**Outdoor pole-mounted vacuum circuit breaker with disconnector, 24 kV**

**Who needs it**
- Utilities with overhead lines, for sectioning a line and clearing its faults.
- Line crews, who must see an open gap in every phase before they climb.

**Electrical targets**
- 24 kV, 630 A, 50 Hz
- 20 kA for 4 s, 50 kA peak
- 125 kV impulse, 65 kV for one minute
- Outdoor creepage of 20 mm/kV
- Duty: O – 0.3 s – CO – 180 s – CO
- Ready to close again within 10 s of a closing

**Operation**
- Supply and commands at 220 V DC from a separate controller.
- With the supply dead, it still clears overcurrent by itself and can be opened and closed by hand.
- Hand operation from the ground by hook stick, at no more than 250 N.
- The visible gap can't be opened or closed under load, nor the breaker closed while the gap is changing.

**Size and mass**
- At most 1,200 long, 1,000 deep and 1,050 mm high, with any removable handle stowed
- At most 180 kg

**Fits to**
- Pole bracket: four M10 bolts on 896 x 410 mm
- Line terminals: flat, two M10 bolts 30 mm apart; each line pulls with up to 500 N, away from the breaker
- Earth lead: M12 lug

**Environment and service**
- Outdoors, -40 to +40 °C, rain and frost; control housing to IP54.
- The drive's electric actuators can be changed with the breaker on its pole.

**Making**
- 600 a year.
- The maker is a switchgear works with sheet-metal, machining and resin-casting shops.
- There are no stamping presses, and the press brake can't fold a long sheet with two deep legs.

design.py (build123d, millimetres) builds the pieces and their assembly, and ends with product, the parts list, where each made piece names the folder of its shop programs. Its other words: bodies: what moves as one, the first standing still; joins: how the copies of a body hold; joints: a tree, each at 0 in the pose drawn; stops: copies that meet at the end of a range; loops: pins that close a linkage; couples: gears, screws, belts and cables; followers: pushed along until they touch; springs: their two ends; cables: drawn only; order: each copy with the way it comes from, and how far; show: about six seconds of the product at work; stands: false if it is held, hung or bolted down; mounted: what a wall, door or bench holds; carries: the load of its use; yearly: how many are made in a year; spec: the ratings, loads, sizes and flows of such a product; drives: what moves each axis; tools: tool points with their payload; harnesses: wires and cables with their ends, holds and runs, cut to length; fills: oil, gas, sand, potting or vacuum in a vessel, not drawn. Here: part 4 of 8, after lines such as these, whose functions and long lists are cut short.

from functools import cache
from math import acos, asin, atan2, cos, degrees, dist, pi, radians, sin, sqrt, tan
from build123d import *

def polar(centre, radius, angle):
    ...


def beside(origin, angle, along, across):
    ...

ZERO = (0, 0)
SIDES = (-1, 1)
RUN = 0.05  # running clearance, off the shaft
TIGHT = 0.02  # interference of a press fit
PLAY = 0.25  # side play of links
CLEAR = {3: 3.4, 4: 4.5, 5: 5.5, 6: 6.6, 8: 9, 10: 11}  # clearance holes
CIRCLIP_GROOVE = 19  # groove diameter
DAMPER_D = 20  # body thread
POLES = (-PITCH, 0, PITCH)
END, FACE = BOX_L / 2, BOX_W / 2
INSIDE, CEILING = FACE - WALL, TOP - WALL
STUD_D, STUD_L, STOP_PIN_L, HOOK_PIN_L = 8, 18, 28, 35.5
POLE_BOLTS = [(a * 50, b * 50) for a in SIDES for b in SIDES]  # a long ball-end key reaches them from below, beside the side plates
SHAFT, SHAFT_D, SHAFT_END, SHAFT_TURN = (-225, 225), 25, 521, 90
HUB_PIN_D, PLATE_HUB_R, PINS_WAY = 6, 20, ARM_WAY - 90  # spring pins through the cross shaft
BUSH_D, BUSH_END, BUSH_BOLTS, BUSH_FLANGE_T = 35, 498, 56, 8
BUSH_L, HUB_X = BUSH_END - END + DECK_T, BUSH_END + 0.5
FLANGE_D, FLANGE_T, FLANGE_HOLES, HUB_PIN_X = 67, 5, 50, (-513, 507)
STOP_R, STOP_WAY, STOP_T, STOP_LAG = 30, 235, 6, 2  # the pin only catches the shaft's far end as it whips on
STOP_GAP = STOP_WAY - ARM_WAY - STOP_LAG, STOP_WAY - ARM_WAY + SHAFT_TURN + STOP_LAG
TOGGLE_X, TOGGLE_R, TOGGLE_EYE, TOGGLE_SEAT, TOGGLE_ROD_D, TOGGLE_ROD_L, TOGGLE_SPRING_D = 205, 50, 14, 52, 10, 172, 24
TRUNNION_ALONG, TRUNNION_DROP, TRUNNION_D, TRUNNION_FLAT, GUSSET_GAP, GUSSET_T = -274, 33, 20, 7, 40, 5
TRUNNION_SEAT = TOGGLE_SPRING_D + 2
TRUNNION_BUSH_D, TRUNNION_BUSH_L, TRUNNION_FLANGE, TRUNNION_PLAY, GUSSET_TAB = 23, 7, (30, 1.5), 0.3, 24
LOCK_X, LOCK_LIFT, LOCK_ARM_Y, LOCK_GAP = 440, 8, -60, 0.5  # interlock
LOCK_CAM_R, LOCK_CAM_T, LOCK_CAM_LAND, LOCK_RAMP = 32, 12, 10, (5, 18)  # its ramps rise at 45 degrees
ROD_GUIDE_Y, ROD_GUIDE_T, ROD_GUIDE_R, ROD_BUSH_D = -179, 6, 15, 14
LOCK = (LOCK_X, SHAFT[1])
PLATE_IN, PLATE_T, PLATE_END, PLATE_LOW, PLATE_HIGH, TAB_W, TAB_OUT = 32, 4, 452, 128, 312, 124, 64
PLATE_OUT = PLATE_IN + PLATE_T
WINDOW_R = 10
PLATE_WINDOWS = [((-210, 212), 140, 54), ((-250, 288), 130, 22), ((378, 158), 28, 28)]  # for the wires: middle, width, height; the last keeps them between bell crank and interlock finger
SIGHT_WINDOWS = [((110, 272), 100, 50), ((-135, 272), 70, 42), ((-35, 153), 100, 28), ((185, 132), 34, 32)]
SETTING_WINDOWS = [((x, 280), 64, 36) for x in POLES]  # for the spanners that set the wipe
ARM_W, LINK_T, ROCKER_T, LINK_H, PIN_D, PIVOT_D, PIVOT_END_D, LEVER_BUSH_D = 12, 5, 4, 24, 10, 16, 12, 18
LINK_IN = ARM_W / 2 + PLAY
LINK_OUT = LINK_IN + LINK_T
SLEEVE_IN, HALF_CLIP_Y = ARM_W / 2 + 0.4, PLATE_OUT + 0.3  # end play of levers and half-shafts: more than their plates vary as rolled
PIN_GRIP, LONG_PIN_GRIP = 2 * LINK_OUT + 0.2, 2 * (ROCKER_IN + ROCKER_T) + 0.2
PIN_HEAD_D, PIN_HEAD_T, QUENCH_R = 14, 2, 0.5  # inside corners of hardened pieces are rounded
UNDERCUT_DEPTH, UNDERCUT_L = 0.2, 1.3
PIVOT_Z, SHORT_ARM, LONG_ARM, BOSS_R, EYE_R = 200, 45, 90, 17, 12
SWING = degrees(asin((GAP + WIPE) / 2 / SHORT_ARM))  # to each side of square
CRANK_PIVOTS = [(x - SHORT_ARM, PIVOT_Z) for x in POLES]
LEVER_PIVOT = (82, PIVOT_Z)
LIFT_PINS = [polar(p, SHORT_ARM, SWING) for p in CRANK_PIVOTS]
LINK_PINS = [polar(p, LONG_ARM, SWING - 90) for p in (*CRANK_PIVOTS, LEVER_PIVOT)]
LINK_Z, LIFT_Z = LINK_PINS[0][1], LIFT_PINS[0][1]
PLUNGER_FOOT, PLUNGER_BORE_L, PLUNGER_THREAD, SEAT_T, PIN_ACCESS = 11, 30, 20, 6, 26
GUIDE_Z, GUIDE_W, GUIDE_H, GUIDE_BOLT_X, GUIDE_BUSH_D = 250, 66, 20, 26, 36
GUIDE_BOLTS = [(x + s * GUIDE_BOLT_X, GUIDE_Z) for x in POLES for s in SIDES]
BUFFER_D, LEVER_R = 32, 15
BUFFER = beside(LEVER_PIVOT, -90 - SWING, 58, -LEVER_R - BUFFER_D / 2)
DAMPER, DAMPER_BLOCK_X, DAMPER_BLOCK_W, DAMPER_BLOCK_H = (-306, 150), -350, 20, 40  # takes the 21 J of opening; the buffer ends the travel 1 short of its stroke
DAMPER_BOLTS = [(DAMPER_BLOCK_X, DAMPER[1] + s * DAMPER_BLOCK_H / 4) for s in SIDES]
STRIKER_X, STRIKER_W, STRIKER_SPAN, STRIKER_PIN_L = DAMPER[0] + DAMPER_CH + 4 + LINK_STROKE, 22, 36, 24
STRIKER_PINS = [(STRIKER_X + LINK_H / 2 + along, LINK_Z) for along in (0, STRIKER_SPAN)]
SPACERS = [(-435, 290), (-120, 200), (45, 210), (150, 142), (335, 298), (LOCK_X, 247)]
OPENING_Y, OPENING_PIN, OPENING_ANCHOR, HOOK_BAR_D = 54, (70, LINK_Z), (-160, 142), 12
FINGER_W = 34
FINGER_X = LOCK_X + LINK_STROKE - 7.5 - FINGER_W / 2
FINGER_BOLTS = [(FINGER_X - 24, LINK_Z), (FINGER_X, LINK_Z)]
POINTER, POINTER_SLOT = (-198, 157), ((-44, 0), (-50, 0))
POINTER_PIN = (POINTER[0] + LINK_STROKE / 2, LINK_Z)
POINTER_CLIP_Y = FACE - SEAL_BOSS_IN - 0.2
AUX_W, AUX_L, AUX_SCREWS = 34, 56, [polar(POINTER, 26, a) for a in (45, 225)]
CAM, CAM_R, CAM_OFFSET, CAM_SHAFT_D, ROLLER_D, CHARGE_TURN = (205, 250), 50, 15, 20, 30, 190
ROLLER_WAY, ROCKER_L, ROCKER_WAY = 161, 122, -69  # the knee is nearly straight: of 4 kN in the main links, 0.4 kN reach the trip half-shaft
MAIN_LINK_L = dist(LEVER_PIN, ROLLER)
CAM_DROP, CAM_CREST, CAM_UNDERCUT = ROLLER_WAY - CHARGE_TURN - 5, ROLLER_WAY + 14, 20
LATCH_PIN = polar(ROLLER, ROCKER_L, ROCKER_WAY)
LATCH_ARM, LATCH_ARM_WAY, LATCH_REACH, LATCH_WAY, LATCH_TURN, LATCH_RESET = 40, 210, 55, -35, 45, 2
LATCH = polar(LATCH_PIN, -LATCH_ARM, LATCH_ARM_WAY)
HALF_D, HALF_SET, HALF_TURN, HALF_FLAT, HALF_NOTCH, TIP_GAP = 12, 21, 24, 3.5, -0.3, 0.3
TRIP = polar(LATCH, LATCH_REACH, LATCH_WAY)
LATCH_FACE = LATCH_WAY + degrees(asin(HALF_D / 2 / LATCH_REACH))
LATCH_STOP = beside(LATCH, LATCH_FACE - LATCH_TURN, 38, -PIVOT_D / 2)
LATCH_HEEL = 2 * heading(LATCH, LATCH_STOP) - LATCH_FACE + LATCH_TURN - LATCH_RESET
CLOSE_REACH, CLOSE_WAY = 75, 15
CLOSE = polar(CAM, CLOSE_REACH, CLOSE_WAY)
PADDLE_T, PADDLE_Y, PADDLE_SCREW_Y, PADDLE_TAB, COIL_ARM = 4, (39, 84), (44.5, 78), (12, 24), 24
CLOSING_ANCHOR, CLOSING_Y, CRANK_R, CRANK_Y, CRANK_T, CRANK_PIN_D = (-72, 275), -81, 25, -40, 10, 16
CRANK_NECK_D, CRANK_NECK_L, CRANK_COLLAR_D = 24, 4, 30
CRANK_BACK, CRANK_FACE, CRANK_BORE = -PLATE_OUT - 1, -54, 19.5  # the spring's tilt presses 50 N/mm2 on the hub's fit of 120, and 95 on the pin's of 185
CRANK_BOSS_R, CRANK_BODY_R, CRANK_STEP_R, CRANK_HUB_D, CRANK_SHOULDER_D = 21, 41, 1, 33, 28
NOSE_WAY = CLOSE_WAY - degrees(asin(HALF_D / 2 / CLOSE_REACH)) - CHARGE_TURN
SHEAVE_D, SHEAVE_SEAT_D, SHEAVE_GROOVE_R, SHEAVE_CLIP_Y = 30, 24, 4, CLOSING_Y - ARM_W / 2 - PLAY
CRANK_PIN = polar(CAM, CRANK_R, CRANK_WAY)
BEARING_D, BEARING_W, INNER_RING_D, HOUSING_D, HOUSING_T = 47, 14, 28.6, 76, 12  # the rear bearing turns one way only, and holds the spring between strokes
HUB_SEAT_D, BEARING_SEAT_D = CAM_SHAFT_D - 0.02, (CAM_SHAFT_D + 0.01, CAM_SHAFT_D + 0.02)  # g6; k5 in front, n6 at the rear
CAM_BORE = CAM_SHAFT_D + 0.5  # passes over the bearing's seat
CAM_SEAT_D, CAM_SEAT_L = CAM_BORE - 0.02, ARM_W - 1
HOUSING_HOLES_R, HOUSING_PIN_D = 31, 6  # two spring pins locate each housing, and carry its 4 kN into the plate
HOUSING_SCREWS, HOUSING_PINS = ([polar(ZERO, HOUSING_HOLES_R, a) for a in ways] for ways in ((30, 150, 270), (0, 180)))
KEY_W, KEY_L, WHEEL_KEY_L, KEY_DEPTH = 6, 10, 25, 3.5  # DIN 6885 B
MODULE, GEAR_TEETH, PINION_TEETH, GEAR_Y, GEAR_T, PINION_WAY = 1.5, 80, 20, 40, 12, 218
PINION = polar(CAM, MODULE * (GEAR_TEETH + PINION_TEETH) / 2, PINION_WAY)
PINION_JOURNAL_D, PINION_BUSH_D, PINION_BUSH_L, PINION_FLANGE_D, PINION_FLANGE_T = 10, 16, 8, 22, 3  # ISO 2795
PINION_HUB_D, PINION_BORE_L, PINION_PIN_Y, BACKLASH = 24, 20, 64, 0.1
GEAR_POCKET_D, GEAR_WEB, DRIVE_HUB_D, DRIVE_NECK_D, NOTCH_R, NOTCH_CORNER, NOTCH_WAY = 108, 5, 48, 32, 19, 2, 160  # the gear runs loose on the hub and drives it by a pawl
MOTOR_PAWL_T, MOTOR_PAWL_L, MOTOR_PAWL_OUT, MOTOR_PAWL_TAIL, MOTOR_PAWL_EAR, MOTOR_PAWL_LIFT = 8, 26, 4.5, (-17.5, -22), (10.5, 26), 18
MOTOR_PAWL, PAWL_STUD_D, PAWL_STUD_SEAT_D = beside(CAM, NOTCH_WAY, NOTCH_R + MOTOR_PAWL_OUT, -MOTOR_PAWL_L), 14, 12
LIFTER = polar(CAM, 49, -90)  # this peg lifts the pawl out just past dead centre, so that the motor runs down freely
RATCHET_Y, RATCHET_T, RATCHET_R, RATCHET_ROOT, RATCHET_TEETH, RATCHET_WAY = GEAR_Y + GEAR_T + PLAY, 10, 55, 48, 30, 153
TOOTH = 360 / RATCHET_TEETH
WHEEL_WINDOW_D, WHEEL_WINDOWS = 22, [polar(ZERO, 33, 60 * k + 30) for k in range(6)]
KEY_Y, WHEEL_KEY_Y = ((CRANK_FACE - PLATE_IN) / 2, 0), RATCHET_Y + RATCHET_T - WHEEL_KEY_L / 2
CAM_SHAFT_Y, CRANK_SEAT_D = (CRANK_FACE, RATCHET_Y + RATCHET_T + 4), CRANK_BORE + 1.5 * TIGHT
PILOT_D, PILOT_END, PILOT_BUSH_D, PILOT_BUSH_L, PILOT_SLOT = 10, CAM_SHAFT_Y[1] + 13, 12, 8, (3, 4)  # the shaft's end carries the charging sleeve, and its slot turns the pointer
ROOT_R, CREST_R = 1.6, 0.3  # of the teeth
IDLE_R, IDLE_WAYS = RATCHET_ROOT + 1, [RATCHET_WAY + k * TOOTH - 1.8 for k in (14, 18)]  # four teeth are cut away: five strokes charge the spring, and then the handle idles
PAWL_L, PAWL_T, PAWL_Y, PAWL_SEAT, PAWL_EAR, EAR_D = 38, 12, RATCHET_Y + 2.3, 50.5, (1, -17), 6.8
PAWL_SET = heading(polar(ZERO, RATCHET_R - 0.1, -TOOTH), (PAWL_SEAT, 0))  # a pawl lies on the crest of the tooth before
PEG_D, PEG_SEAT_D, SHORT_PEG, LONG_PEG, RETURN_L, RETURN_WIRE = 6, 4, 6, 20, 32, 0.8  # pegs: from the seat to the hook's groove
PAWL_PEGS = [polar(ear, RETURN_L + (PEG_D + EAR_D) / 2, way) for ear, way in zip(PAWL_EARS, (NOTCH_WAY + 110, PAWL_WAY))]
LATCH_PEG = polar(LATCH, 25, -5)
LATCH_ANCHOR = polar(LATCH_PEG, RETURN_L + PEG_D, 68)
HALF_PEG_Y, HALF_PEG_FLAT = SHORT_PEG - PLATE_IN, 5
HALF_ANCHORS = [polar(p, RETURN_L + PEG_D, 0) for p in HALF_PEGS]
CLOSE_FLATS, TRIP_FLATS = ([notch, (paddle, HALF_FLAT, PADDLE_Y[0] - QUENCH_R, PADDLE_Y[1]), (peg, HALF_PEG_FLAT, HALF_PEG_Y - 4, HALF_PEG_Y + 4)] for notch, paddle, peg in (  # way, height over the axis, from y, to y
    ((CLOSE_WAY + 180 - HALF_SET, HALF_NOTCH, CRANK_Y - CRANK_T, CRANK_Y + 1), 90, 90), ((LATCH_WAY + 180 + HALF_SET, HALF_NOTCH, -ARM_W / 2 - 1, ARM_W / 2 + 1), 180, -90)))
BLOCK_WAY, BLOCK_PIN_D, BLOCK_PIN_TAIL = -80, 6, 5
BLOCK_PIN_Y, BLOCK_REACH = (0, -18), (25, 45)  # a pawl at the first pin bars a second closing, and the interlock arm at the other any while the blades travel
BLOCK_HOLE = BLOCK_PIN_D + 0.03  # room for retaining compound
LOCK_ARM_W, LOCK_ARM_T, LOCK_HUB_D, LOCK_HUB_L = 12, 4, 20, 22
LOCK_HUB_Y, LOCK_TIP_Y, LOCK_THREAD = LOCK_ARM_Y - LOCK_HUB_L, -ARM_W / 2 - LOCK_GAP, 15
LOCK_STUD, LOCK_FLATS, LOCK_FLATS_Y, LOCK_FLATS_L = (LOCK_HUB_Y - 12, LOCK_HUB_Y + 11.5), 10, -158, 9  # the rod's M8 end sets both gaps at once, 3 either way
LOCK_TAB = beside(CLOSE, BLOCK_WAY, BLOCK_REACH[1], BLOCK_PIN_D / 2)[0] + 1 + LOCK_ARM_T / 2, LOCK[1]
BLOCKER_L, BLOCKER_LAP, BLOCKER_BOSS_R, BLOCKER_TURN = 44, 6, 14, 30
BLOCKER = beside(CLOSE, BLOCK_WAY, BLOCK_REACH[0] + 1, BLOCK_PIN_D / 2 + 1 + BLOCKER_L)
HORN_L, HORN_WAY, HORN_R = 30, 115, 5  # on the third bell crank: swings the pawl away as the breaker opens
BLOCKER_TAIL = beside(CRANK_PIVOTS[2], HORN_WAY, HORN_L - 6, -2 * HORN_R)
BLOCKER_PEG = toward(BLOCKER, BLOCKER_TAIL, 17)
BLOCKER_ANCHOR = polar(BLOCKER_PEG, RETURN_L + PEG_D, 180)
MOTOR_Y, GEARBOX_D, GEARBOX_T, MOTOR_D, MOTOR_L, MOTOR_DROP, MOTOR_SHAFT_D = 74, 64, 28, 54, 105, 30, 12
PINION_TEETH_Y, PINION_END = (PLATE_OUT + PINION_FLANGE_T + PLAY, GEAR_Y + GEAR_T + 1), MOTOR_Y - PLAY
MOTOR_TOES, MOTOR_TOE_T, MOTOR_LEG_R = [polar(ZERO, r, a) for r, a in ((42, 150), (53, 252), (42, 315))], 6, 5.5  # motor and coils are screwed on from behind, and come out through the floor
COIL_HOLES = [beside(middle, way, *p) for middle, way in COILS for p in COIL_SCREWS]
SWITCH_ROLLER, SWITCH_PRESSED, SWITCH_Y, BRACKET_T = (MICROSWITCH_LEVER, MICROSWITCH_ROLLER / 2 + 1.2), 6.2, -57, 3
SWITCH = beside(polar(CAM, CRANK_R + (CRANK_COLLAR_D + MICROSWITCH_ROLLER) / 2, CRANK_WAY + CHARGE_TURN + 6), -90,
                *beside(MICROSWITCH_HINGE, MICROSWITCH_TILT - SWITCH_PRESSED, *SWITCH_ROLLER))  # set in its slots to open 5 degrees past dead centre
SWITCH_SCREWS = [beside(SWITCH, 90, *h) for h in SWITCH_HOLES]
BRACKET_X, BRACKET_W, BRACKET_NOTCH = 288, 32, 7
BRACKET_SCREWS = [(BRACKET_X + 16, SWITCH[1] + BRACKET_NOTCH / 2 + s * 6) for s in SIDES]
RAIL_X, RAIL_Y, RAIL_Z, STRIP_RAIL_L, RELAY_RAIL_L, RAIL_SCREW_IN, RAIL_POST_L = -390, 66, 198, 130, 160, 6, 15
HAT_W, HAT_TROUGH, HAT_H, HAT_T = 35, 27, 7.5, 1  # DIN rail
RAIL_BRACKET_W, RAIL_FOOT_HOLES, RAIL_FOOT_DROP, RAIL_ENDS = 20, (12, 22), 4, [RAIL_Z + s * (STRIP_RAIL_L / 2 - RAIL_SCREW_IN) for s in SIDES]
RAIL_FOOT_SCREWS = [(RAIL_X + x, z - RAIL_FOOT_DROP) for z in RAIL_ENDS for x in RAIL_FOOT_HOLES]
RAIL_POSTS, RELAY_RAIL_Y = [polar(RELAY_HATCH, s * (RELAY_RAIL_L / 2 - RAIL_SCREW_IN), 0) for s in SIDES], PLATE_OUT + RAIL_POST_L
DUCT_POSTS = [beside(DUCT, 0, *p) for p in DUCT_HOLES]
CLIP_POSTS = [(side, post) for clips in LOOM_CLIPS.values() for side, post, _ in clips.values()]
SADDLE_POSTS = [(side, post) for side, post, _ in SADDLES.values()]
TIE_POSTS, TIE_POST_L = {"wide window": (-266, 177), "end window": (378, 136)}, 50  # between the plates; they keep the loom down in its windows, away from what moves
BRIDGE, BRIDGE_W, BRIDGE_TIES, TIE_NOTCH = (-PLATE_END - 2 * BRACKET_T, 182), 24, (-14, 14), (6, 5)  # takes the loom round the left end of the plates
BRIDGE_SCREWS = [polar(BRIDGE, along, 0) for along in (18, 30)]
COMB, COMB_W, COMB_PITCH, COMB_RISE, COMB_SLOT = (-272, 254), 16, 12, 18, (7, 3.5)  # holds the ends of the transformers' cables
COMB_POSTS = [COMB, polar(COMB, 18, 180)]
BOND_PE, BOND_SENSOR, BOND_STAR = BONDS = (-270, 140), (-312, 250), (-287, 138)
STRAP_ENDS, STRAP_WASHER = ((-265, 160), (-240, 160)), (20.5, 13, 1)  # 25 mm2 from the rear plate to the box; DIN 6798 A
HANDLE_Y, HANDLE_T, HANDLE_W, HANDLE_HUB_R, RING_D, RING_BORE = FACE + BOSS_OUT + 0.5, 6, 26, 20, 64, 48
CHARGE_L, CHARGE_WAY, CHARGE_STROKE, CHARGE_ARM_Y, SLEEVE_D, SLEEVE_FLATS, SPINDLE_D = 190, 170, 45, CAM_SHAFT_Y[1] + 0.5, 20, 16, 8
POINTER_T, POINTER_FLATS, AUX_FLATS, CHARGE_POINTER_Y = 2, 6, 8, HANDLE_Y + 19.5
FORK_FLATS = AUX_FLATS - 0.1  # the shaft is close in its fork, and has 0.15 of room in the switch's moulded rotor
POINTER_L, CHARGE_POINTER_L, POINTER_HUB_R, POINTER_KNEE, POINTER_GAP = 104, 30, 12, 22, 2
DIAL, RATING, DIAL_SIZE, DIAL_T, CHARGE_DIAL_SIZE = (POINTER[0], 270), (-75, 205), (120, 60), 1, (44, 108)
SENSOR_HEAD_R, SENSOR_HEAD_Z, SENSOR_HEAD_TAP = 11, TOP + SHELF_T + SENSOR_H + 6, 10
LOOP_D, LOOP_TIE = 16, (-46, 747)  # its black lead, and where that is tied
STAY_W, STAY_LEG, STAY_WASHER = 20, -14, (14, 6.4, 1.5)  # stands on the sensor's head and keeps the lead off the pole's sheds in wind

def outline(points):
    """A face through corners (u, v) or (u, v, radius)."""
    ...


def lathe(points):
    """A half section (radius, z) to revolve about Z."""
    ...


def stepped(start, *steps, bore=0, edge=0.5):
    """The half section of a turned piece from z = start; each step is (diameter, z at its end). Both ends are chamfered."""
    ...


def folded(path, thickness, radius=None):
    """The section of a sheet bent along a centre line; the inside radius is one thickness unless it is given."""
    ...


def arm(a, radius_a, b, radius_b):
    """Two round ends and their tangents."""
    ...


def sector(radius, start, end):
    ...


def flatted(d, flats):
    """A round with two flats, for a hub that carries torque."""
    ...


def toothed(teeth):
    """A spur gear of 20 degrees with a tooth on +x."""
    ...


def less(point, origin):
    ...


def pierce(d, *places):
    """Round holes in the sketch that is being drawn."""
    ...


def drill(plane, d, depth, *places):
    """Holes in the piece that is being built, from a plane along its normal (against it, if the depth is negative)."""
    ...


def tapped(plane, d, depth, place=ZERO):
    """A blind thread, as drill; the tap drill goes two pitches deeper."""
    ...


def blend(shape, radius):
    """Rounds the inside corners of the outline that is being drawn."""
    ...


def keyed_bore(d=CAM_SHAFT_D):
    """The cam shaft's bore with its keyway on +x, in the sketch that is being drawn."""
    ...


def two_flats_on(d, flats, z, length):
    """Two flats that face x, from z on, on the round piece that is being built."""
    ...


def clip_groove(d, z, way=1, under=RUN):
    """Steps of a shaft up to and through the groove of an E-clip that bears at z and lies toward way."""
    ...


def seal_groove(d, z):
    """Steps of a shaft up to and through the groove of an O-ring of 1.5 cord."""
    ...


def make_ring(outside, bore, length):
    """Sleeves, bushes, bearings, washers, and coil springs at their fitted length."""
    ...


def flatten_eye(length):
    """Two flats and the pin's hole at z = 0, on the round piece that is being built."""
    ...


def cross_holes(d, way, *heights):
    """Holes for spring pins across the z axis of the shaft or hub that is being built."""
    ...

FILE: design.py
def make_stop_plate():
    """The hub lies toward -z; the ends of the gap in the rim stand just clear of the stop pin."""
    with BuildPart() as plate:
        revolve(stepped(HUB_X - SHAFT_END, (BUSH_D, -STOP_T), (FLANGE_D + 1, 0), bore=SHAFT_D))
        with BuildSketch():
            add(sector(FLANGE_D, *STOP_GAP))
            pierce(2 * STOP_R - STUD_D - 2)
            for way in STOP_GAP:
                add(arm(polar(ZERO, STOP_R - 1, way), STUD_D / 2, polar(ZERO, FLANGE_D, way), STUD_D / 2))
        extrude(amount=-STOP_T, mode=Mode.SUBTRACT)
        cross_holes(HUB_PIN_D, 0, HUB_PIN_X[0] + HUB_X)
    return plate.part


def make_toggle_rod():
    with BuildPart() as rod:
        revolve(stepped(-10, (19, TOGGLE_EYE), (TOGGLE_ROD_D - 0.5, TOGGLE_SEAT - 3), (TOGGLE_SPRING_D, TOGGLE_SEAT), (TOGGLE_ROD_D - 0.1, TOGGLE_ROD_L), edge=1.5))
        flatten_eye(TOGGLE_EYE + 1)
    return rod.part


def make_trunnion():
    """The rod runs through it along x; the spring sits on the flat toward +x."""
    half = GUSSET_GAP / 2 + GUSSET_T + 1
    with BuildPart() as trunnion:
        revolve(stepped(-half, (TRUNNION_D - TRUNNION_PLAY, half), edge=1))
        drill(Plane.YZ.offset(-TRUNNION_D), TOGGLE_ROD_D, 2 * TRUNNION_D)
        with Locations((TRUNNION_FLAT + 5, 0, 0)):
            Box(10, TRUNNION_D, TRUNNION_SEAT, mode=Mode.SUBTRACT)
    return trunnion.part


def make_interlock_rod():
    """Along z as along y in the breaker. Once the frame is bolted on, it is turned by its flats until a feeler of 0.75 fits between tip and finger, and locked."""
    with BuildPart() as rod:
        nose = SHAFT[0] + LOCK_CAM_R
        revolve(stepped(nose + 8, *seal_groove(HALF_D, -FACE), (HALF_D - RUN, LOCK_STUD[0]), (8, LOCK_STUD[1])))
        revolve(lathe([(0, nose), ((HALF_D - RUN) / 2, nose, 5.8), ((HALF_D - RUN) / 2, nose + 10), (0, nose + 10)]))
        two_flats_on(HALF_D, LOCK_FLATS, LOCK_FLATS_Y, LOCK_FLATS_L)
    return rod.part


def make_interlock_hub():
    """Screwed on the rod, and placed as it is; its tip meets the finger."""
    with BuildPart() as hub:
        revolve(stepped(LOCK_HUB_Y, (LOCK_HUB_D, LOCK_ARM_Y), (HALF_D - RUN, LOCK_TIP_Y)))
        tapped(Plane.XY.offset(LOCK_HUB_Y), 8, LOCK_THREAD)
    return hub.part


def make_interlock_arm():
    """Welded to the hub; its tab runs in a window of the front plate. The origin is on the rod's axis, and z points to the front."""
    tab, mid, tip = LOCK_TAB[0] - LOCK_X, -LOCK_ARM_T / 2, LOCK_ARM_Y - BLOCK_PIN_Y[1] + BLOCK_PIN_D / 2 + LOCK_GAP
    with BuildPart() as strip:
        extrude(Plane.XZ * folded([(2 * EYE_R, mid), (tab, mid), (tab, tip)], LOCK_ARM_T), 2 * EYE_R, both=True)
        with BuildSketch() as shape:
            Circle(EYE_R)
            Rectangle(LOCK_ARM_T - tab, LOCK_ARM_W, align=(Align.MAX, Align.CENTER))
            blend(shape, 6)
            pierce(HALF_D + 0.5)
        extrude(amount=tip, mode=Mode.INTERSECT)
    return strip.part


# Drive linkage
def side_plate(side, holes, windows=()):
    """A long plate with three tabs folded outward under the poles; side is the sign of its y."""
    web = side * (PLATE_IN + PLATE_T / 2)
    apron = [(150, PLATE_LOW), (175, 104, 10), (340, 104, 10), (365, PLATE_LOW)]
    shared = [(PIVOT_END_D, [*CRANK_PIVOTS, LEVER_PIVOT, LATCH, LATCH_STOP, BUFFER, BLOCKER, OPENING_ANCHOR, CLOSE, POINTER]), (ROD_BUSH_D, [TRIP]),
              (CLEAR[8], SPACERS + DAMPER_BOLTS), (CLEAR[6], GUIDE_BOLTS), (BEARING_D - 6, [CAM]), (5, [beside(CAM, 0, *p) for p in HOUSING_SCREWS]), (PIN_ACCESS, LIFT_PINS),
              (HOUSING_PIN_D, [beside(CAM, 0, *p) for p in HOUSING_PINS])]
    with BuildPart() as plate:
        with BuildSketch(Plane.XZ.offset(-web)):
            add(outline([(-PLATE_END, PLATE_LOW, 8), *apron, (PLATE_END, PLATE_LOW, 8), (PLATE_END, PLATE_HIGH, 8), (-PLATE_END, PLATE_HIGH, 8)]))
            for centre, wide, high in PLATE_WINDOWS + SIGHT_WINDOWS + SETTING_WINDOWS:
                with Locations(centre):
                    RectangleRounded(wide, high, WINDOW_R, mode=Mode.SUBTRACT)
            for d, places in (*shared, *holes):
                pierce(d, *places)
            for window in windows:
                add(window, mode=Mode.SUBTRACT)
        extrude(amount=PLATE_T / 2, both=True)
        for x in POLES:
            extrude(Plane.YZ.offset(x) * folded([(web, PLATE_HIGH), (web, CEILING - PLATE_T / 2), (side * TAB_OUT, CEILING - PLATE_T / 2)], PLATE_T), TAB_W / 2, both=True)
        drill(Plane.XY.offset(CEILING), CLEAR[10], -PLATE_T, *[(x + a, b) for x in POLES for a, b in POLE_BOLTS if b * side > 0])
    return plate.part


def wiring_posts(side):
    return [post for s, post in CLIP_POSTS + SADDLE_POSTS if s == side]


def make_front_plate():
    holes = [(PIVOT_D, [CLOSING_ANCHOR]), (HALF_D + 1, [LOCK]), (PEG_SEAT_D, HALF_ANCHORS), (4, [*AUX_SCREWS, *BRACKET_SCREWS, *RAIL_FOOT_SCREWS, *DUCT_POSTS, *wiring_posts(-1), *TIE_POSTS.values(), BOND_PE, BOND_SENSOR])]
    wide, high = LOCK_ARM_T / 2 + PLAY, LOCK_ARM_W / 2 + PLAY
    return side_plate(-1, holes, [outline([beside(LOCK_TAB, 0, *corner) for corner in ((-wide, -high), (wide, -high), (wide, high), (-wide, high))])])


def paddle_window(centre, low, high):
    """The window whose edges stop a paddle's tab at the angles low and high."""
    near, far = PADDLE_TAB[0] - 1.5, PADDLE_TAB[1] + 2
    return outline([beside(centre, low, near, HALF_FLAT), beside(centre, low, far, HALF_FLAT), beside(centre, high, far, HALF_FLAT + PADDLE_T), beside(centre, high, near, HALF_FLAT + PADDLE_T)])


def make_rear_plate():
    holes = [(CLEAR[8], [CLOSING_ANCHOR, LOCK]), (PEG_SEAT_D, [LIFTER, LATCH_ANCHOR, BLOCKER_ANCHOR]), (PINION_BUSH_D, [PINION]),
             (6, [beside(PINION, 0, *p) for p in MOTOR_TOES]), (4, [*COIL_HOLES, BOND_STAR, *wiring_posts(1), *COMB_POSTS, *BRIDGE_SCREWS, *RAIL_POSTS]), (STRAP_WASHER[1], STRAP_ENDS[:1])]
    return side_plate(1, holes, [paddle_window(CLOSE, 0, HALF_TURN), paddle_window(TRIP, 90 - HALF_TURN, 90)])


def make_spacer_bar():
    with BuildPart() as bar:
        revolve(stepped(-PLATE_IN, (PIVOT_D, PLATE_IN)))
        for s in SIDES:
            tapped(Plane.XY.offset(s * PLATE_IN), 8, -s * 15)
    return bar.part


def make_pivot_bar():
    with BuildPart() as bar:
        revolve(stepped(-PLATE_OUT, (PIVOT_END_D - RUN, -PLATE_IN), (PIVOT_D - RUN, PLATE_IN), (PIVOT_END_D - RUN, PLATE_OUT), edge=0.3))
    return bar.part


def make_pivot_sleeve():
    return make_ring(20, PIVOT_D + 0.2, PLATE_IN - SLEEVE_IN)


def make_buffer():
    return make_ring(BUFFER_D, PIVOT_D, 2 * PLATE_IN - 0.4)


def make_damper_block():
    """The damper lies along z."""
    with BuildPart() as block:
        Box(DAMPER_BLOCK_H, 2 * PLATE_IN, DAMPER_BLOCK_W)
        Hole(DAMPER_D / 2)
        for s in SIDES:
            for _, z in DAMPER_BOLTS:
                tapped(Plane.XZ.offset(s * PLATE_IN), 8, -s * 15, (z - DAMPER[1], 0))
    return block.part


def make_striker():
    """Pinned between the drive bars; its face toward -x meets the damper."""
    half, high = LINK_H / 2, DAMPER[1] + DAMPER_D / 2 - LINK_Z
    with BuildPart() as striker:
        with BuildSketch():
            add(outline([(-half, -half, 8), (STRIKER_SPAN + half, -half, 8), (STRIKER_SPAN + half, half, 8), (STRIKER_W - half, half, 12), (STRIKER_W - half, high, 15), (-half, high, 2)]))
            pierce(PIN_D, ZERO, (STRIKER_SPAN, 0))
        extrude(amount=ARM_W / 2, both=True)
    return striker.part


def hook_groove(d, z, wire, depth=1):
    return (d, z - wire / 2), (d - 2 * depth, z + wire / 2)


def make_opening_anchor():
    d = HOOK_BAR_D - RUN
    with BuildPart() as bar:
        revolve(stepped(-OPENING_Y - 6, *hook_groove(d, -OPENING_Y, 4, 2), (d, -PLATE_IN), (PIVOT_D, PLATE_IN), *hook_groove(d, OPENING_Y, 4, 2), (d, OPENING_Y + 6)))
    return bar.part


def make_opening_pin():
    d = HOOK_BAR_D - RUN
    with BuildPart() as pin:
        revolve(stepped(-OPENING_Y - 6, *hook_groove(d, -OPENING_Y, 4, 2), (d, -ARM_W / 2), (PIVOT_D, ARM_W / 2), *hook_groove(d, OPENING_Y, 4, 2), (d, OPENING_Y + 6)))
    return pin.part


def make_closing_anchor():
    with BuildPart() as bar:
        revolve(stepped(CLOSING_Y - 9, *hook_groove(PIVOT_D - RUN, CLOSING_Y, 8, 2.5), (PIVOT_D - RUN, PLATE_IN)))
        tapped(Plane.XY.offset(PLATE_IN), 8, -15)
    return bar.part


def make_plunger_guide():
    """Holds a wrapped bush, in which the plunger keeps 0.08 of play at -40 C."""
    with BuildPart() as guide:
        Box(GUIDE_W, 2 * PLATE_IN, GUIDE_H)
        Hole(GUIDE_BUSH_D / 2)
        chamfer(guide.edges().filter_by(GeomType.CIRCLE), 1)
        drill(Plane.XZ.offset(-PLATE_IN), CLEAR[6], 2 * PLATE_IN, *[(s * GUIDE_BOLT_X, 0) for s in SIDES])
    return guide.part


def bell_crank(*horns):
    ends = [(SHORT_ARM, 0), (0, -LONG_ARM)]
    with BuildPart() as crank:
        with BuildSketch() as shape:
            for end in ends:
                add(arm(ZERO, BOSS_R, end, EYE_R))
            blend(shape, 6)
            for horn in horns:
                add(arm(ZERO, HORN_R, horn, HORN_R))
            pierce(LEVER_BUSH_D)
            pierce(PIN_D, *ends)
        extrude(amount=ARM_W / 2, both=True)
    return crank.part


def make_bell_crank():
    return bell_crank()


def make_horned_crank():
    return bell_crank(polar(ZERO, HORN_L, HORN_WAY - SWING))


def make_blocking_pawl():
    """Only its spring brings it in: while coil or handle still hold the half-shaft turned, it waits on the end of the pin."""
    nose = [beside(ZERO, BLOCK_WAY, *p) for p in ((-BLOCKER_LAP - 1, 0), (-BLOCKER_LAP - 1, -BLOCKER_L), (2, -BLOCKER_L), (8, 0))]
    with BuildPart() as pawl:
        with BuildSketch() as shape:
            Circle(BLOCKER_BOSS_R)
            add(outline(nose))
            add(arm(ZERO, 8, less(BLOCKER_TAIL, BLOCKER), HORN_R))
            blend(shape, 3)
            pierce(LEVER_BUSH_D)
            pierce(PEG_SEAT_D, less(BLOCKER_PEG, BLOCKER))
        extrude(amount=ARM_W / 2, both=True)
    return pawl.part


def make_output_lever():
    ends = [(0, s * LONG_ARM) for s in SIDES]
    with BuildPart() as lever:
        with BuildSketch() as shape:
            add(arm(ends[0], LEVER_R, ends[1], LEVER_R))
            Circle(BOSS_R + 4)
            blend(shape, 15)
            pierce(LEVER_BUSH_D)
            pierce(PIN_D, *ends)
        extrude(amount=ARM_W / 2, both=True)
    return lever.part


def make_drive_bar():
    pins = [(x, 0) for x, _ in (*LINK_PINS, *STRIKER_PINS, POINTER_PIN)]
    with BuildPart() as bar:
        with BuildSketch():
            add(arm(min(pins), LINK_H / 2, (FINGER_X, 0), LINK_H / 2))
            pierce(PIN_D, *pins)
            pierce(CLEAR[8], *[(x, 0) for x, _ in FINGER_BOLTS])
            pierce(HOOK_BAR_D, (OPENING_PIN[0], 0))
        extrude(amount=LINK_T / 2, both=True)
    return bar.part


def plain_link(length, thickness):
    with BuildPart() as link:
        with BuildSketch():
            add(arm(ZERO, 10.5, (length, 0), 10.5))
            pierce(PIN_D, ZERO, (length, 0))
        extrude(amount=thickness / 2, both=True)
    return link.part


def make_main_link():
    return plain_link(MAIN_LINK_L, LINK_T)


def make_rocker():
    return plain_link(ROCKER_L, ROCKER_T)


def make_rocker_spacer():
    return make_ring(18, PIN_D + 0.2, LINK_T)


def headed_pin(grip):
    shank, head = (PIN_D - RUN) / 2, -grip / 2
    floor = shank - UNDERCUT_DEPTH
    with BuildPart() as pin:
        revolve(stepped(head - PIN_HEAD_T, (PIN_HEAD_D, head + QUENCH_R), *clip_groove(PIN_D, grip / 2), (PIN_D - RUN, grip / 2 + 3)))
        revolve(lathe([(PIN_D, head), (floor, head, QUENCH_R), (floor, head + QUENCH_R), (shank, head + UNDERCUT_L), (PIN_D, head + UNDERCUT_L)]), mode=Mode.SUBTRACT)  # the wheel runs out in this undercut
    return pin.part


def make_link_pin():
    return headed_pin(PIN_GRIP)


def make_latch_pin():
    return headed_pin(LONG_PIN_GRIP)


def make_knee_pin():
    """Tight in the main links and the roller's inner ring; the rockers turn on its ends."""
    d, grip = PIN_D - RUN, LONG_PIN_GRIP / 2
    with BuildPart() as pin:
        revolve(stepped(-grip - 3, *clip_groove(PIN_D, -grip, -1), (d, -LINK_OUT), (PIN_D + TIGHT, LINK_OUT), *clip_groove(PIN_D, grip), (d, grip + 3)))
    return pin.part


def make_interlock_finger():
    """Rides on the drive link, and stands before the interlock rod while the breaker is closed."""
    half, high, low = FINGER_W / 2, LOCK[1] + 8 - LINK_Z, LINK_H / 2
    with BuildPart() as finger:
        with BuildSketch():
            add(outline([(-36, -low, 4), (half, -low, 4), (half, high, 2), (-half, high, 2), (-half, low, 8), (-36, low, 4)]))
            pierce(8, *[less(p, FINGER_BOLTS[1]) for p in FINGER_BOLTS])
        extrude(amount=ARM_W / 2, both=True)
    return finger.part


def make_finger_rest():
    """Stands on the rear plate, and backs the finger when the rod is forced against it."""
    with BuildPart() as rest:
        revolve(stepped(0, (PIVOT_D, PLATE_IN - LINK_IN - LOCK_GAP), edge=1))
        tapped(Plane.XY, 8, 15)
    return rest.part


def make_pointer_fork():
    """Its slot lies toward -x."""
    with BuildPart() as fork:
        with BuildSketch():
            add(arm(ZERO, 13, POINTER_SLOT[1], 10))
            Rectangle(HALF_D, FORK_FLATS, mode=Mode.SUBTRACT)
            add(arm(POINTER_SLOT[0], PIN_D / 2, POINTER_SLOT[1], PIN_D / 2), mode=Mode.SUBTRACT)
        extrude(amount=ARM_W / 2, both=True)
    return fork.part


def pointer_seat(z, d):
    """The flats and the M4 hole for a pointer that sits at z, on the end of the shaft that is being built."""
    with BuildSketch(Plane.XY.offset(z)) as waste:
        Circle(d)
        add(flatted(SPINDLE_D, POINTER_FLATS), mode=Mode.SUBTRACT)
    extrude(waste.sketch, POINTER_T, mode=Mode.SUBTRACT)
    tapped(Plane.XY.offset(z + POINTER_T), 4, -9.5)


def make_pointer_shaft():
    with BuildPart() as shaft:
        revolve(stepped(-PLATE_OUT - 12, *clip_groove(HALF_D, POINTER_CLIP_Y, -1), *seal_groove(HALF_D, FACE), (HALF_D - RUN, HANDLE_Y + POINTER_T - 0.2)))
        with Locations(*[(0, s * ((FORK_FLATS - RUN) / 2 + 5), LINK_IN) for s in SIDES]):
            Box(HALF_D, 10, FACE, align=(Align.CENTER, Align.CENTER, Align.MAX), mode=Mode.SUBTRACT)  # flats for the fork and the auxiliary switch
        pointer_seat(HANDLE_Y, HALF_D)
    return shaft.part


def pointer(length):
    with BuildSketch() as hand:
        add(arm(ZERO, POINTER_HUB_R, (length, 0), 1.5))
        add(flatted(SPINDLE_D + 0.1, POINTER_FLATS + 0.1), mode=Mode.SUBTRACT)
    return hand.sketch


def make_position_pointer():
    """Cranked, so that its tip runs close over the dial."""
    mid, drop = POINTER_T / 2, HANDLE_Y - FACE - DIAL_T - POINTER_GAP
    path = [(-2 * POINTER_HUB_R, mid), (POINTER_KNEE, mid), (POINTER_KNEE + drop / tan(radians(30)), mid - drop), (2 * POINTER_L, mid - drop)]
    with BuildPart() as hand:
        extrude(Plane.XZ * folded(path, POINTER_T), 2 * POINTER_HUB_R, both=True)
        extrude(pointer(POINTER_L), 2 * drop, both=True, mode=Mode.INTERSECT)
    return hand.part


def make_charge_pointer():
    with BuildPart() as hand:
        extrude(pointer(CHARGE_POINTER_L), POINTER_T)
    return hand.part

# Spring mechanism
def make_cam_shaft():
    """Along z as along y in the breaker; the keyways face +x."""
    rear = RATCHET_Y + RATCHET_T
    with BuildPart() as shaft:
        lands = (CAM_SEAT_D, -CAM_SEAT_L / 2, CAM_SEAT_L), (BEARING_SEAT_D[1], PLATE_IN - BEARING_W, BEARING_W)
        seats = [step for d, y, length in lands for step in ((HUB_SEAT_D, y), (d, y + length))]
        revolve(stepped(CAM_SHAFT_Y[0], (CRANK_SEAT_D, -PLATE_IN), (BEARING_SEAT_D[0], BEARING_W - PLATE_IN), *seats,
                        (HUB_SEAT_D, rear), (CIRCLIP_GROOVE, rear + 1.3), (HUB_SEAT_D, CAM_SHAFT_Y[1]), (PILOT_D - RUN, PILOT_END)))  # groove DIN 471
        with BuildSketch(Plane.YZ.offset(CAM_SHAFT_D / 2 - KEY_DEPTH)):
            with Locations(*[(0, y) for y in KEY_Y]):
                SlotCenterToCenter(KEY_L + 0.2, KEY_W, rotation=90)
            with Locations((0, WHEEL_KEY_Y)):
                SlotCenterToCenter(WHEEL_KEY_L + 0.2, KEY_W, rotation=90)
        extrude(amount=KEY_W, mode=Mode.SUBTRACT)
        with Locations((0, 0, PILOT_END)):
            Box(PILOT_D, PILOT_SLOT[0], 2 * PILOT_SLOT[1], mode=Mode.SUBTRACT)
    return shaft.part


def make_closing_cam():
    """An eccentric rise, a dwell that holds the breaker closed while the spring is charged again, and a drop that is undercut to let the roller reset."""
    centre, rise, tip = polar(ZERO, CAM_OFFSET, CAM_CREST), CAM_R - CAM_OFFSET, polar(ZERO, CAM_R, CAM_DROP)
    with BuildPart() as cam:
        with BuildSketch() as shape:
            add(sector(CAM_R, CAM_DROP, CAM_CREST))
            add(outline([ZERO, tip, polar(tip, -CAM_R + CAM_SHAFT_D / 2, CAM_DROP - CAM_UNDERCUT)]), mode=Mode.SUBTRACT)
            with Locations(centre):
                add(sector(rise, CAM_CREST, CAM_CREST + 220))
            blend(shape, 6)
            fillet(shape.vertices().sort_by_distance(tip)[0], 1.5)
            keyed_bore(CAM_BORE)
        extrude(amount=ARM_W / 2, both=True)
    return cam.part


def make_cam_sleeve():
    return make_ring(26, CAM_SHAFT_D + 0.1, PLATE_IN - BEARING_W - ARM_W / 2)


def make_bearing_housing():
    with BuildPart() as housing:
        revolve(stepped(0, (HOUSING_D, HOUSING_T), bore=BEARING_D - TIGHT))  # N6
        with Locations(*[(*p, HOUSING_T) for p in HOUSING_SCREWS]):
            CounterBoreHole(CLEAR[5] / 2, 5, HOUSING_T / 2)
        drill(Plane.XY, HOUSING_PIN_D, HOUSING_T, *HOUSING_PINS)
    return housing.part


def make_spring_crank():
    """Carries the closing spring; its thinner nose comes to rest on the closing half-shaft. z = 0 is the end of the hub, which is keyed and pressed on against the bearing."""
    back, low, high, front = (-PLATE_IN - y for y in (CRANK_BACK, CRANK_Y, CRANK_Y - CRANK_T, CRANK_FACE))
    far, step = CLOSE_REACH, -CRANK_BODY_R
    with BuildPart() as crank:
        with BuildSketch() as shape:
            add(arm(ZERO, CRANK_BOSS_R, polar(ZERO, 56, NOSE_WAY - 5), 7))
            add(sector(CLOSE_REACH - TIP_GAP, NOSE_WAY - 9, NOSE_WAY))
            blend(shape, 6)
        extrude(amount=front)
        side = [(far, back), (far, front), (step, front), (step, high, CRANK_STEP_R), (-far, high), (-far, low), (step, low, CRANK_STEP_R), (step, back)]
        extrude(Plane.XZ * outline(side), far, both=True, mode=Mode.INTERSECT)
        revolve(stepped(0, (CRANK_SHOULDER_D, 1), (CRANK_HUB_D, low), edge=0.2))
        with BuildSketch() as bores:
            Circle(far)
            keyed_bore(CRANK_BORE)
            pierce(CRANK_PIN_D, less(CRANK_PIN, CAM))
        extrude(bores.sketch, front, mode=Mode.INTERSECT)
    return crank.part


def make_crank_pin():
    """z = 0 is the crank's face; the collar guides the sheave and works the limit switch."""
    clip = CRANK_FACE - SHEAVE_CLIP_Y
    with BuildPart() as pin:
        revolve(stepped(CRANK_FACE - CRANK_BACK, (CRANK_PIN_D + 2 * TIGHT, 0), (CRANK_NECK_D, CRANK_NECK_L), (CRANK_COLLAR_D, clip - PLAY - ARM_W),
                        *clip_groove(CRANK_PIN_D, clip), (CRANK_PIN_D - RUN, clip + 4.5)))
    return pin.part


def make_spring_sheave():
    """Lies in the loop of the closing spring while the crank pin turns in its bush."""
    with BuildPart() as sheave:
        revolve(stepped(-ARM_W / 2, (SHEAVE_D, ARM_W / 2), bore=LEVER_BUSH_D))
        Torus(SHEAVE_SEAT_D / 2 + SHEAVE_GROOVE_R, SHEAVE_GROOVE_R, mode=Mode.SUBTRACT)
    return sheave.part


def make_charging_gear():
    """z = 0 is its back; the motor's pawl lies in the pocket."""
    with BuildPart() as gear:
        with BuildSketch():
            add(toothed(GEAR_TEETH), rotation=PINION_WAY + 180 / GEAR_TEETH)
            pierce(DRIVE_NECK_D)
            pierce(PAWL_STUD_SEAT_D, less(MOTOR_PAWL, CAM))
            pierce(PEG_SEAT_D, less(PAWL_PEGS[0], CAM))
        extrude(amount=GEAR_T)
        drill(Plane.XY.offset(GEAR_WEB), GEAR_POCKET_D, GEAR_T)
    return gear.part


def drive_hub_blank(stock=0):
    """As turned, with stock for the wheel on journal and bore."""
    disc = GEAR_WEB + 2 * PLAY
    with BuildPart() as hub:
        revolve(stepped(0, (DRIVE_NECK_D - RUN + 2 * stock, disc), (DRIVE_HUB_D, disc + MOTOR_PAWL_T), (DRIVE_NECK_D, RATCHET_Y - PLATE_IN - 2), (INNER_RING_D - 0.6, RATCHET_Y - PLATE_IN), bore=CAM_SHAFT_D - 2 * stock, edge=0.3))
        fillet([edge for face in hub.faces().filter_by(Plane.XY).sort_by(Axis.Z)[1:-1] for edge in face.inner_wires().edges()], QUENCH_R)
    return hub.part


def make_drive_hub():
    """From the ratchet wheel at z = 0 to the bearing: the gear's journal, and the disc with one notch for the motor's pawl."""
    with BuildPart() as hub:
        add(drive_hub_blank())
        with BuildSketch() as section:
            Circle(DRIVE_HUB_D)
            keyed_bore()
            add(outline([(NOTCH_R, 0, NOTCH_CORNER), (NOTCH_R, -MOTOR_PAWL_L), (DRIVE_HUB_D / 2 + 5, -MOTOR_PAWL_L), (DRIVE_HUB_D / 2 + 5, 0)]), rotation=NOTCH_WAY, mode=Mode.SUBTRACT)
        extrude(section.sketch, RATCHET_Y, mode=Mode.INTERSECT)
    return hub.part


def make_motor_pawl():
    """The nose lies toward +y and the hub toward -x; the lifting peg meets the tail."""
    with BuildPart() as pawl:
        with BuildSketch() as shape:
            add(arm(ZERO, PAWL_STUD_D / 2 + 3, MOTOR_PAWL_TAIL, 3))
            add(outline([(-MOTOR_PAWL_OUT, MOTOR_PAWL_L, NOTCH_CORNER), (3, MOTOR_PAWL_L, 5), (14, MOTOR_PAWL_L + 4, 2), (9.5, 0), (-4, 0)]))
            blend(shape, 4.5)
            pierce(PAWL_STUD_D)
            pierce(2, MOTOR_PAWL_EAR)
        extrude(amount=MOTOR_PAWL_T)
    return pawl.part


def make_pawl_stud():
    """Pressed into the gear's web, whose face is z = 0; the rear plate keeps it from working out."""
    grip = MOTOR_PAWL_T + 2 * PLAY
    with BuildPart() as stud:
        revolve(stepped(-GEAR_WEB, (PAWL_STUD_SEAT_D + 2 * TIGHT, 0), (PAWL_STUD_D - RUN, grip), (PAWL_STUD_D + 3, grip + 1.5), edge=0.3))
    return stud.part


def make_pinion():
    """Along z as along y in the breaker: journal, teeth, and the hub that is pinned to the motor's shaft."""
    with BuildPart() as pinion:
        revolve(stepped(PLATE_IN - 1, (PINION_JOURNAL_D - RUN, PINION_TEETH_Y[0]), (PINION_HUB_D, PINION_END)))
        with BuildSketch(Plane.XY.offset(PINION_TEETH_Y[0])):
            add(toothed(PINION_TEETH))
        extrude(amount=PINION_TEETH_Y[1] - PINION_TEETH_Y[0])
        drill(Plane.XY.offset(PINION_END), MOTOR_SHAFT_D, -PINION_BORE_L)
        cross_holes(4, 0, PINION_PIN_Y)
    return pinion.part


def make_pinion_bush():
    with BuildPart() as bush:
        revolve(stepped(PINION_FLANGE_T - PINION_BUSH_L, (PINION_BUSH_D + 2 * TIGHT, 0), (PINION_FLANGE_D, PINION_FLANGE_T), bore=PINION_JOURNAL_D, edge=0.4))
    return bush.part


def saw_toothed(root_radius):
    return outline([(*polar(ZERO, r, RATCHET_WAY + k * TOOTH), corner) for k in range(RATCHET_TEETH) for r, corner in ((RATCHET_ROOT, root_radius), (RATCHET_R, CREST_R))])


def make_ratchet_wheel():
    with BuildPart() as wheel:
        with BuildSketch():
            add(saw_toothed(ROOT_R))
            add(sector(RATCHET_R + 1, *IDLE_WAYS), mode=Mode.SUBTRACT)
            add(sector(IDLE_R, *IDLE_WAYS))
            keyed_bore()
            pierce(WHEEL_WINDOW_D, *WHEEL_WINDOWS)
        extrude(amount=RATCHET_T)
    return wheel.part


def make_pawl():
    """The nose lies on +x, the wheel toward +y, and the ear for the spring toward -y."""
    nose, ear, reach = (PAWL_L, 0), PAWL_EAR[0] + 3, PAWL_EAR[1] - 4
    with BuildPart() as pawl:
        with BuildSketch():
            add(outline([(*nose, CREST_R), (18, 0, 10), (3, 7, 6), (-7, 7, 6), (-7, -6, 4), (-ear, reach, 2), (ear, reach, 1), (ear, -9, 4.5), (*polar(nose, 7, -PAWL_SET), 2)]))
            pierce(8)
            pierce(2, PAWL_EAR)
        extrude(amount=PAWL_T)
    return pawl.part


def make_driving_stud():
    """Its head keeps the pawl on, clear of the gear; z = 0 is the face of the charging arm."""
    grip = CHARGE_ARM_Y - PAWL_Y + 0.1
    with BuildPart() as stud:
        revolve(stepped(-HANDLE_T - 7, (6, 0), (8 - RUN, grip), (12, grip + 1.5), edge=0.3))
    return stud.part


def make_trip_latch():
    """The rim of the sector keeps the half-shaft turned until the latch has reset; the heel ends the reset a little past the half-shaft."""
    pin, heel = less(LATCH_PIN, LATCH), beside(ZERO, LATCH_HEEL, LATCH_ARM, -2)
    with BuildPart() as latch:
        with BuildSketch() as shape:
            add(arm(ZERO, BOSS_R - 1, pin, 11))
            add(arm(pin, 11, heel, 2))
            add(outline([ZERO, pin, heel, polar(ZERO, LATCH_ARM, LATCH_HEEL)]))
            add(sector(LATCH_REACH - TIP_GAP, LATCH_FACE, LATCH_FACE + LATCH_TURN + 4))
            blend(shape, 6)
            pierce(LEVER_BUSH_D)
            pierce(PIN_D, pin)
            pierce(PEG_SEAT_D, less(LATCH_PEG, LATCH))
        extrude(amount=ARM_W / 2, both=True)
    return latch.part


def half_shaft(front, flats, block_way=None):
    """Along z against y in the breaker. The flats are the latch's notch and the seats of paddle and peg."""
    across = lambda way: Plane.YZ.rotated((0, 0, way)).offset(-HALF_D)
    with BuildPart() as shaft:
        revolve(stepped(-PADDLE_Y[1], *clip_groove(HALF_D, -HALF_CLIP_Y, -1), *clip_groove(HALF_D, HALF_CLIP_Y), (HALF_D - RUN, -front)))
        for way, height, y0, y1 in flats:
            start, end = -y1 - (y1 == PADDLE_Y[1]), -y0 + (y0 == front)
            notch = outline([(HALF_D, start), (height, start, QUENCH_R), (height, end, QUENCH_R), (HALF_D, end)])
            extrude(Plane.XZ.rotated((0, 0, way)) * notch, HALF_D, both=True, mode=Mode.SUBTRACT)
        drill(across(flats[1][0]), 4, 2 * HALF_D, *[(0, -y) for y in PADDLE_SCREW_Y])
        drill(across(flats[2][0]), PEG_SEAT_D, 2 * HALF_D, (0, -HALF_PEG_Y))
        if block_way is not None:
            drill(across(block_way), BLOCK_HOLE, 2 * HALF_D, *[(0, -y) for y in BLOCK_PIN_Y])
    return shaft.part


def make_closing_half_shaft():
    return half_shaft(CRANK_Y - CRANK_T, CLOSE_FLATS, BLOCK_WAY)


def make_trip_half_shaft():
    return half_shaft(-PLATE_OUT - 4, TRIP_FLATS)


def paddle(blade):
    """In the flat: x runs out from the half-shaft, y as in the breaker. blade gives the corners from the tab round to the heel."""
    near = PADDLE_Y[0]
    with BuildPart() as plate:
        with BuildSketch():
            add(outline([(PADDLE_TAB[0], near), (PADDLE_TAB[0], PLATE_IN), (PADDLE_TAB[1], PLATE_IN), (PADDLE_TAB[1], near), *blade]))
            pierce(CLEAR[4], *[(0, y) for y in PADDLE_SCREW_Y])
        extrude(amount=PADDLE_T)
    return plate.part


def make_closing_paddle():
    near, far = PADDLE_Y
    return paddle([(38, near, 2), (38, far, 2), (-6, far, 1), (-6, near, 1)])


def make_trip_paddle():
    near, far = PADDLE_Y
    return paddle([(32, near, 2), (32, far - 16, 3), (62, far - 16, 2), (62, far, 2), (-8, far, 2), (-32, far - 22, 2), (-32, near, 2)])


def spring_peg(hook):
    with BuildPart() as peg:
        revolve(stepped(-PLATE_T, (PEG_SEAT_D + 1.5 * TIGHT, 0), *hook_groove(PEG_D, hook, 1.6), (PEG_D, hook + 3), edge=0.3))
    return peg.part


def make_short_peg():
    return spring_peg(SHORT_PEG)


def make_long_peg():
    return spring_peg(LONG_PEG)


def make_switch_bracket():
    """Reaches over the crank's nose; x and y as in the breaker."""
    foot, top = -PLATE_OUT - BRACKET_T / 2, SWITCH_Y + BRACKET_T / 2
    with BuildPart() as bracket:
        extrude(folded([(BRACKET_X + 24, foot), (BRACKET_X, foot), (BRACKET_X, top), (SWITCH[0] - 8.5, top)], BRACKET_T), BRACKET_W / 2, both=True)
        with Locations((BRACKET_X - 15, 0, -BRACKET_W / 2)):
            Box(2 * BRACKET_W, -SWITCH_Y, BRACKET_NOTCH, align=(Align.MIN, Align.MAX, Align.MIN), mode=Mode.SUBTRACT)  # clears the interlock arm
        with BuildSketch(Plane.XZ):
            with Locations(*[(x, z - SWITCH[1]) for x, z in BRACKET_SCREWS]):
                SlotCenterToCenter(2, CLEAR[4])
        extrude(amount=-SWITCH_Y, mode=Mode.SUBTRACT)
        drill(Plane.XZ, 3, -SWITCH_Y, *[(x, z - SWITCH[1]) for x, z in SWITCH_SCREWS])
    return bracket.part


def make_rail_bracket():
    """The foot lies on y = 0 toward +x, and the rail on x = 0."""
    mid, reach = BRACKET_T / 2, RAIL_Y - PLATE_OUT
    with BuildPart() as bracket:
        extrude(folded([(RAIL_FOOT_HOLES[1] + 6, mid), (mid, mid), (mid, reach + HAT_TROUGH / 2)], BRACKET_T), RAIL_BRACKET_W / 2, both=True)
        drill(Plane.XZ, CLEAR[4], -BRACKET_T, *[(x, RAIL_FOOT_DROP) for x in RAIL_FOOT_HOLES])
        drill(Plane.YZ, 4, BRACKET_T, (reach, 0))
    return bracket.part


def make_loom_bridge():
    """Keeps the loom off the ends of both plates and off the first bell crank; a tie lies in each pair of notches. x and y as in the breaker."""
    leg, foot, (wide, deep) = BRIDGE[0] + BRACKET_T / 2, PLATE_OUT + BRACKET_T / 2, TIE_NOTCH
    with BuildPart() as bridge:
        extrude(folded([(BRIDGE_SCREWS[1][0] + 7, foot), (leg, foot), (leg, -PLATE_OUT)], BRACKET_T), BRIDGE_W / 2, both=True)
        fillet(bridge.edges().filter_by(Axis.X).group_by(Axis.Y)[0], 3)
        with BuildSketch(Plane.YZ.offset(BRIDGE[0])):
            with Locations(*[(y, s * BRIDGE_W / 2) for y in BRIDGE_TIES for s in SIDES]):
                RectangleRounded(wide, 2 * deep, 1)
        extrude(amount=BRACKET_T, mode=Mode.SUBTRACT)
        drill(Plane.XZ.offset(-PLATE_OUT), CLEAR[4], -BRACKET_T, *[(x, 0) for x, _ in BRIDGE_SCREWS])
    return bridge.part


def make_lead_stay():
    """At the line's potential, as the lead's core is; the lead lies on its upper flange, and the tie in the notches."""
    mid, top, (wide, deep) = BRACKET_T / 2, LOOP_TIE[1] - LOOP_D / 2 - SENSOR_HEAD_Z, TIE_NOTCH
    with BuildPart() as stay:
        extrude(Plane.XZ * folded([(STAY_W / 2, mid), (STAY_LEG, mid), (STAY_LEG, top - mid), (LOOP_TIE[0] - 1.5 * wide, top - mid)], BRACKET_T), STAY_W / 2, both=True)
        corners = stay.edges().filter_by(Axis.Z).group_by(Axis.X)
        fillet(corners[0] + corners[-1], 5)
        with BuildSketch(Plane.XY.offset(top)):
            with Locations(*[(LOOP_TIE[0], s * STAY_W / 2) for s in SIDES]):
                RectangleRounded(wide, 2 * deep, 1)
        extrude(amount=-BRACKET_T, mode=Mode.SUBTRACT)
        drill(Plane.XY, CLEAR[6], BRACKET_T)
    return stay.part


def make_cable_comb():
    """Each cable is tied to the web between two slots; the origin is on the right pillar."""
    half, heel, top = COMB_W / 2, COMB_POSTS[1][0] - COMB[0] - COMB_W / 2, COMB_RISE + len(POLES) * COMB_PITCH
    with BuildPart() as comb:
        with BuildSketch():
            add(outline([(heel, -half, 5), (half, -half, 5), (half, top, 5), (-half, top, 5), (-half, half, 3), (heel, half, 5)]))
            pierce(CLEAR[4], *[less(p, COMB) for p in COMB_POSTS])
            with Locations(*[(0, COMB_RISE + (k - 0.5) * COMB_PITCH) for k in range(len(POLES) + 1)]):
                SlotOverall(*COMB_SLOT, mode=Mode.SUBTRACT)
        extrude(amount=BRACKET_T)
    return comb.part
